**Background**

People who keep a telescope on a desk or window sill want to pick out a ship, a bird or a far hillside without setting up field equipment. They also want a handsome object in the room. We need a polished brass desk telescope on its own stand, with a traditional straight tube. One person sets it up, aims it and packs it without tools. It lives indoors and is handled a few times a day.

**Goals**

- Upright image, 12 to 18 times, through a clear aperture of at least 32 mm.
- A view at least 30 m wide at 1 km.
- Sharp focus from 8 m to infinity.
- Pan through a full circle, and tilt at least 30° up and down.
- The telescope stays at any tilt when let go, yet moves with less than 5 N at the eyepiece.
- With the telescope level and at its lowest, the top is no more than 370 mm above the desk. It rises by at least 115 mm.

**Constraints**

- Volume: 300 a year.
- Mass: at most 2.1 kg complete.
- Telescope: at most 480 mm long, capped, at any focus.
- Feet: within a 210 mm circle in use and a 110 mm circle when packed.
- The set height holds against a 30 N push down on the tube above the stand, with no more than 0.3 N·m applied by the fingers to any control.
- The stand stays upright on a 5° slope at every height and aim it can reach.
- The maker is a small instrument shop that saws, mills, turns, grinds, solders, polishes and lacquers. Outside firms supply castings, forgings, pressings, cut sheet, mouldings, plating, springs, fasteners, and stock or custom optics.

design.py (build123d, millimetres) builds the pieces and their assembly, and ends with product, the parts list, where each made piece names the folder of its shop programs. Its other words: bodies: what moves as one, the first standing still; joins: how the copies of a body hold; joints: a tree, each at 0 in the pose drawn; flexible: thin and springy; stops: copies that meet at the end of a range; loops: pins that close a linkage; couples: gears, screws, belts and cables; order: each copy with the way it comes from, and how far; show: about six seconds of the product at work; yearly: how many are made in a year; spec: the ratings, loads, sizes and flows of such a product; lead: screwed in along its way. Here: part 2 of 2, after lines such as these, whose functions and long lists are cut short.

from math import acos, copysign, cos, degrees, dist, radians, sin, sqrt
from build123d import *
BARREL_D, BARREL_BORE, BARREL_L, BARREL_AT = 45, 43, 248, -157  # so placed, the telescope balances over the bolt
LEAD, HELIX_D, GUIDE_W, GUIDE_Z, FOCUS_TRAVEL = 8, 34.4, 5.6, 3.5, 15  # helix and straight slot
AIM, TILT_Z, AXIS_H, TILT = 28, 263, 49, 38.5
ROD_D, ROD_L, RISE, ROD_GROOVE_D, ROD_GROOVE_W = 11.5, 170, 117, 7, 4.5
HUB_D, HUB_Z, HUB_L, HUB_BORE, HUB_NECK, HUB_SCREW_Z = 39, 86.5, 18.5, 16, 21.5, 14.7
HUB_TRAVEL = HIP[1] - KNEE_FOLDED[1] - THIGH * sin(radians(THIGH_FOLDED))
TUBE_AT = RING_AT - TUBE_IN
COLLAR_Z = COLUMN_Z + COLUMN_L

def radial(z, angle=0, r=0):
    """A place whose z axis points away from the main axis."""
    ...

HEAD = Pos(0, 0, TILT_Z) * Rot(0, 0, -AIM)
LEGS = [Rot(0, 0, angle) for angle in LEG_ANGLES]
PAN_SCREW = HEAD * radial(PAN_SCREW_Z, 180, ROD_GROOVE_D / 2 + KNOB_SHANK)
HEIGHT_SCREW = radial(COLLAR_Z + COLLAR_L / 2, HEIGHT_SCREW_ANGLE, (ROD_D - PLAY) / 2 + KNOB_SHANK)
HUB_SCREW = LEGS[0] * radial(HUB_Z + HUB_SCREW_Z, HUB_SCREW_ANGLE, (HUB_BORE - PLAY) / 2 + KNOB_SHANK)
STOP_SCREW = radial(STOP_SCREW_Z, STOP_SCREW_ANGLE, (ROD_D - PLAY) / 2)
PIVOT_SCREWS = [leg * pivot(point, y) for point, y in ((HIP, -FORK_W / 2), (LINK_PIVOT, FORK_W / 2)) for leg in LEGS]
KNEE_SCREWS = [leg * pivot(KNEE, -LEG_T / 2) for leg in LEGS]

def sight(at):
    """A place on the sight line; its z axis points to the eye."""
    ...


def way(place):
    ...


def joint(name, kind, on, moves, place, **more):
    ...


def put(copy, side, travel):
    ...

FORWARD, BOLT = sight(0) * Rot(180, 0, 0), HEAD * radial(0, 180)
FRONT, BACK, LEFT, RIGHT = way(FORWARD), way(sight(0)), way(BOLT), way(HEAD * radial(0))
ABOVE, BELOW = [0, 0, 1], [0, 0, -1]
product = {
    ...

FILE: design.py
    "joints": [
        joint("fold", "slide", "column", "hub", Pos(0, 0, HUB_Z), range=[-HUB_TRAVEL, 0], after={"hub lock": 180},
              holds_by=["Thumbscrew-1", "Column-1"], lifted=True),
        *[joint(f"hip {n}", "hinge", "hub", f"leg {n}", place) for n, place in enumerate(PIVOT_SCREWS[:3], 1)],
        *[joint(f"link pivot {n}", "hinge", "column", f"link {n}", place) for n, place in enumerate(PIVOT_SCREWS[3:], 1)],
        joint("hub lock", "screw", "hub", "hub screw", HUB_SCREW, pitch=0.7, range=[0, 4 * 360], comes_out=True),
        joint("height lock", "screw", "column", "height screw", HEIGHT_SCREW, pitch=0.8, range=[0, 5 * 360], comes_out=True),
        joint("height", "turn-slide", "column", "rod", Pos(0, 0, COLLAR_Z), range=[0, RISE], after={"height lock": 180},
              holds_by=["Height screw-1", "Rod-1"]),
        joint("pan", "hinge", "rod", "head", HEAD, after={"pan lock": 180}, holds_by=["Thumbscrew-2", "Rod-1"]),
        joint("pan lock", "screw", "head", "pan screw", PAN_SCREW, pitch=0.7, range=[0, 9 * 360], comes_out=True),
        # The bolt sets the spring, which presses washers and tongue against the tapped cheek, and the nut locks the bolt:
        # 0.5 N m of friction, or 2 N at the eyecup, against 0.4 N m of the telescope's weight at full tilt
        joint("tilt", "hinge", "head", "telescope", BOLT, range=[-TILT, TILT], holds_by=["Friction washer-1", "Saddle-1"]),
        joint("cap", "slide", "telescope", "cap", FORWARD, range=[0, 40], loose=True, holds_by=["Cap lining-1", "Hood-1"]),
        joint("focus", "hinge", "telescope", "ring", FORWARD, range=[0, 360 * FOCUS_TRAVEL / LEAD],
              holds_by=["Felt lining-1", "Focus tube-1"]),
        joint("draw", "slide", "telescope", "eyepiece", sight(TUBE_AT), range=[0, FOCUS_TRAVEL],
              holds_by=["Felt lining-1", "Focus tube-1"]),
    ],
    "loops": [{"between": [f"link {n}", f"leg {n}"], "at": list(place.position), "axis": way(place)}
              for n, place in enumerate(KNEE_SCREWS, 1)],
    "couples": [{"follows": "draw", "drive": "focus", "ratio": LEAD / 360, "between": ["Guide screw-1", "Focus ring-1"]}],
    "stops": [{"joint": name, "at": at, "between": pair} for name, at, *pair in [
        ("fold", 0, "Upper hub-1", "Column-1"), ("fold", -HUB_TRAVEL, "Link-1", "Leg-1"),
        ("height.slide", 0, "Rod foot-1", "Lower hub-1"), ("height.slide", RISE, "Rod foot-1", "Top collar-1"),
        ("tilt", -TILT, "Saddle-1", "Clevis-1"), ("tilt", TILT, "Saddle-1", "Clevis-1"),
        ("draw", 0, "Guide screw-1", "Reducer-1"), ("draw", FOCUS_TRAVEL, "Guide screw-1", "Reducer-1")]],
    "order": [
        {"put": ["Column-1"]}, put("Top collar-1", ABOVE, 10),
        {"group": "rod", "steps": [{"put": ["Rod-1"]}, put("Rod foot-1", BELOW, 15)]}, put("@rod", BELOW, 215),
        put("Stop screw-1", way(STOP_SCREW), 10), put("Upper hub-1", BELOW, 75), put("Lower hub-1", BELOW, 35),
        *[put(f"{piece}-{n}", way(place * radial(0)), 30) for n, place in enumerate(LEGS, 1) for piece in ("Link", "Leg")],
        *[put(f"Pivot screw-{n}", way(place), 10) for n, place in enumerate(PIVOT_SCREWS, 1)],
        *[put(f"Knee screw-{n}", way(place), 10) for n, place in enumerate(KNEE_SCREWS, 1)],
        put("Clevis-1", ABOVE, 20), put("Thumbscrew-1", way(HUB_SCREW), 15),
        put("Height screw-1", way(HEIGHT_SCREW), 15), put("Thumbscrew-2", LEFT, 15),
        {"group": "objective", "steps": [
            {"put": ["Hood-1"]}, {"put": ["Objective crown-1", "Objective flint-1"], "from": BACK, "travel": 25},
            put("Lens retainer-1", BACK, 20)]},
        {"group": "keeper", "steps": [{"put": ["Ring keeper-1"]}, put("Felt lining-1", BACK, 20)]},
        {"group": "erector", "steps": [
            {"put": ["Erector tube-1"]},
            *[{"put": [f"Erector crown-{n}", f"Erector flint-{n}"], "from": side, "travel": 10} for n, side in ((1, FRONT), (2, BACK))]]},
        {"group": "eyepiece", "steps": [
            {"put": ["Eyecup-1"]}, *[put(f"{piece}-1", FRONT, 40) for piece in ("Eye lens", "Eyepiece tube", "Field lens", "Field stop")]]},
        {"group": "focuser", "steps": [
            {"put": ["Focus tube-1"]}, put("Reducer-1", FRONT, 40), put("Guide screw-1", RIGHT, 20),
            {**put("Focus ring-1", BACK, 110), "lead": LEAD, "at": list(sight(0).position)}, put("@keeper", BACK, 90),
            put("@erector", FRONT, 45), put("@eyepiece", BACK, 15)]},
        {"group": "telescope", "steps": [
            {"put": ["Barrel-1"]}, put("Backing strip-1", BACK, 120), put("Saddle-1", BELOW, 10),
            put("Saddle screw-1", BELOW, 15), put("Saddle screw-2", BELOW, 15), put("Baffle-1", BACK, 70),
            put("@objective", FRONT, 15), put("@focuser", BACK, 45)]},
        put("@telescope", ABOVE, 20), put("Friction washer-1", FRONT, 25), put("Friction washer-2", FRONT, 25),
        put("Disc spring-1", LEFT, 15), put("Tilt bolt-1", LEFT, 30), put("Tilt nut-1", RIGHT, 15),
        {"group": "cap", "steps": [{"put": ["Lens cap-1"]}, put("Cap lining-1", BACK, 15)]}, put("@cap", FRONT, 15),
    ],
    "spec": {"size": [None, None, 345], "grams": 1910, "use": "indoor, on a desk",
             "work": [{"drive": "focus", "by": "finger", "out": "draw", "travel": FOCUS_TRAVEL}],
             "loads": [{"on": "Barrel-1", "newtons": 30, "way": BELOW, "at": [0, 0, TILT_Z + AXIS_H + BARREL_D / 2]}]},
    "show": [
        {"move": {"cap": 40, "height lock": 180, "pan lock": 180}, "seconds": 0.8},
        {"move": {"height.slide": 100}, "seconds": 1}, {"move": {"height lock": 0}, "seconds": 0.3},
        {"move": {"pan": -50, "tilt": 25}, "seconds": 1}, {"move": {"focus": 500}, "seconds": 1},
        {"move": {"pan": 0, "tilt": 0, "focus": 0, "height lock": 180, "hub lock": 180}, "seconds": 0.8},
        {"move": {"height.slide": 0, "cap": 0, "pan lock": 0}, "seconds": 0.6},
        {"move": {"fold": -HUB_TRAVEL, "height lock": 0}, "seconds": 0.7}, {"move": {"fold": 0}, "seconds": 0.6},
        {"move": {"hub lock": 0}, "seconds": 0.2},
    ],
}
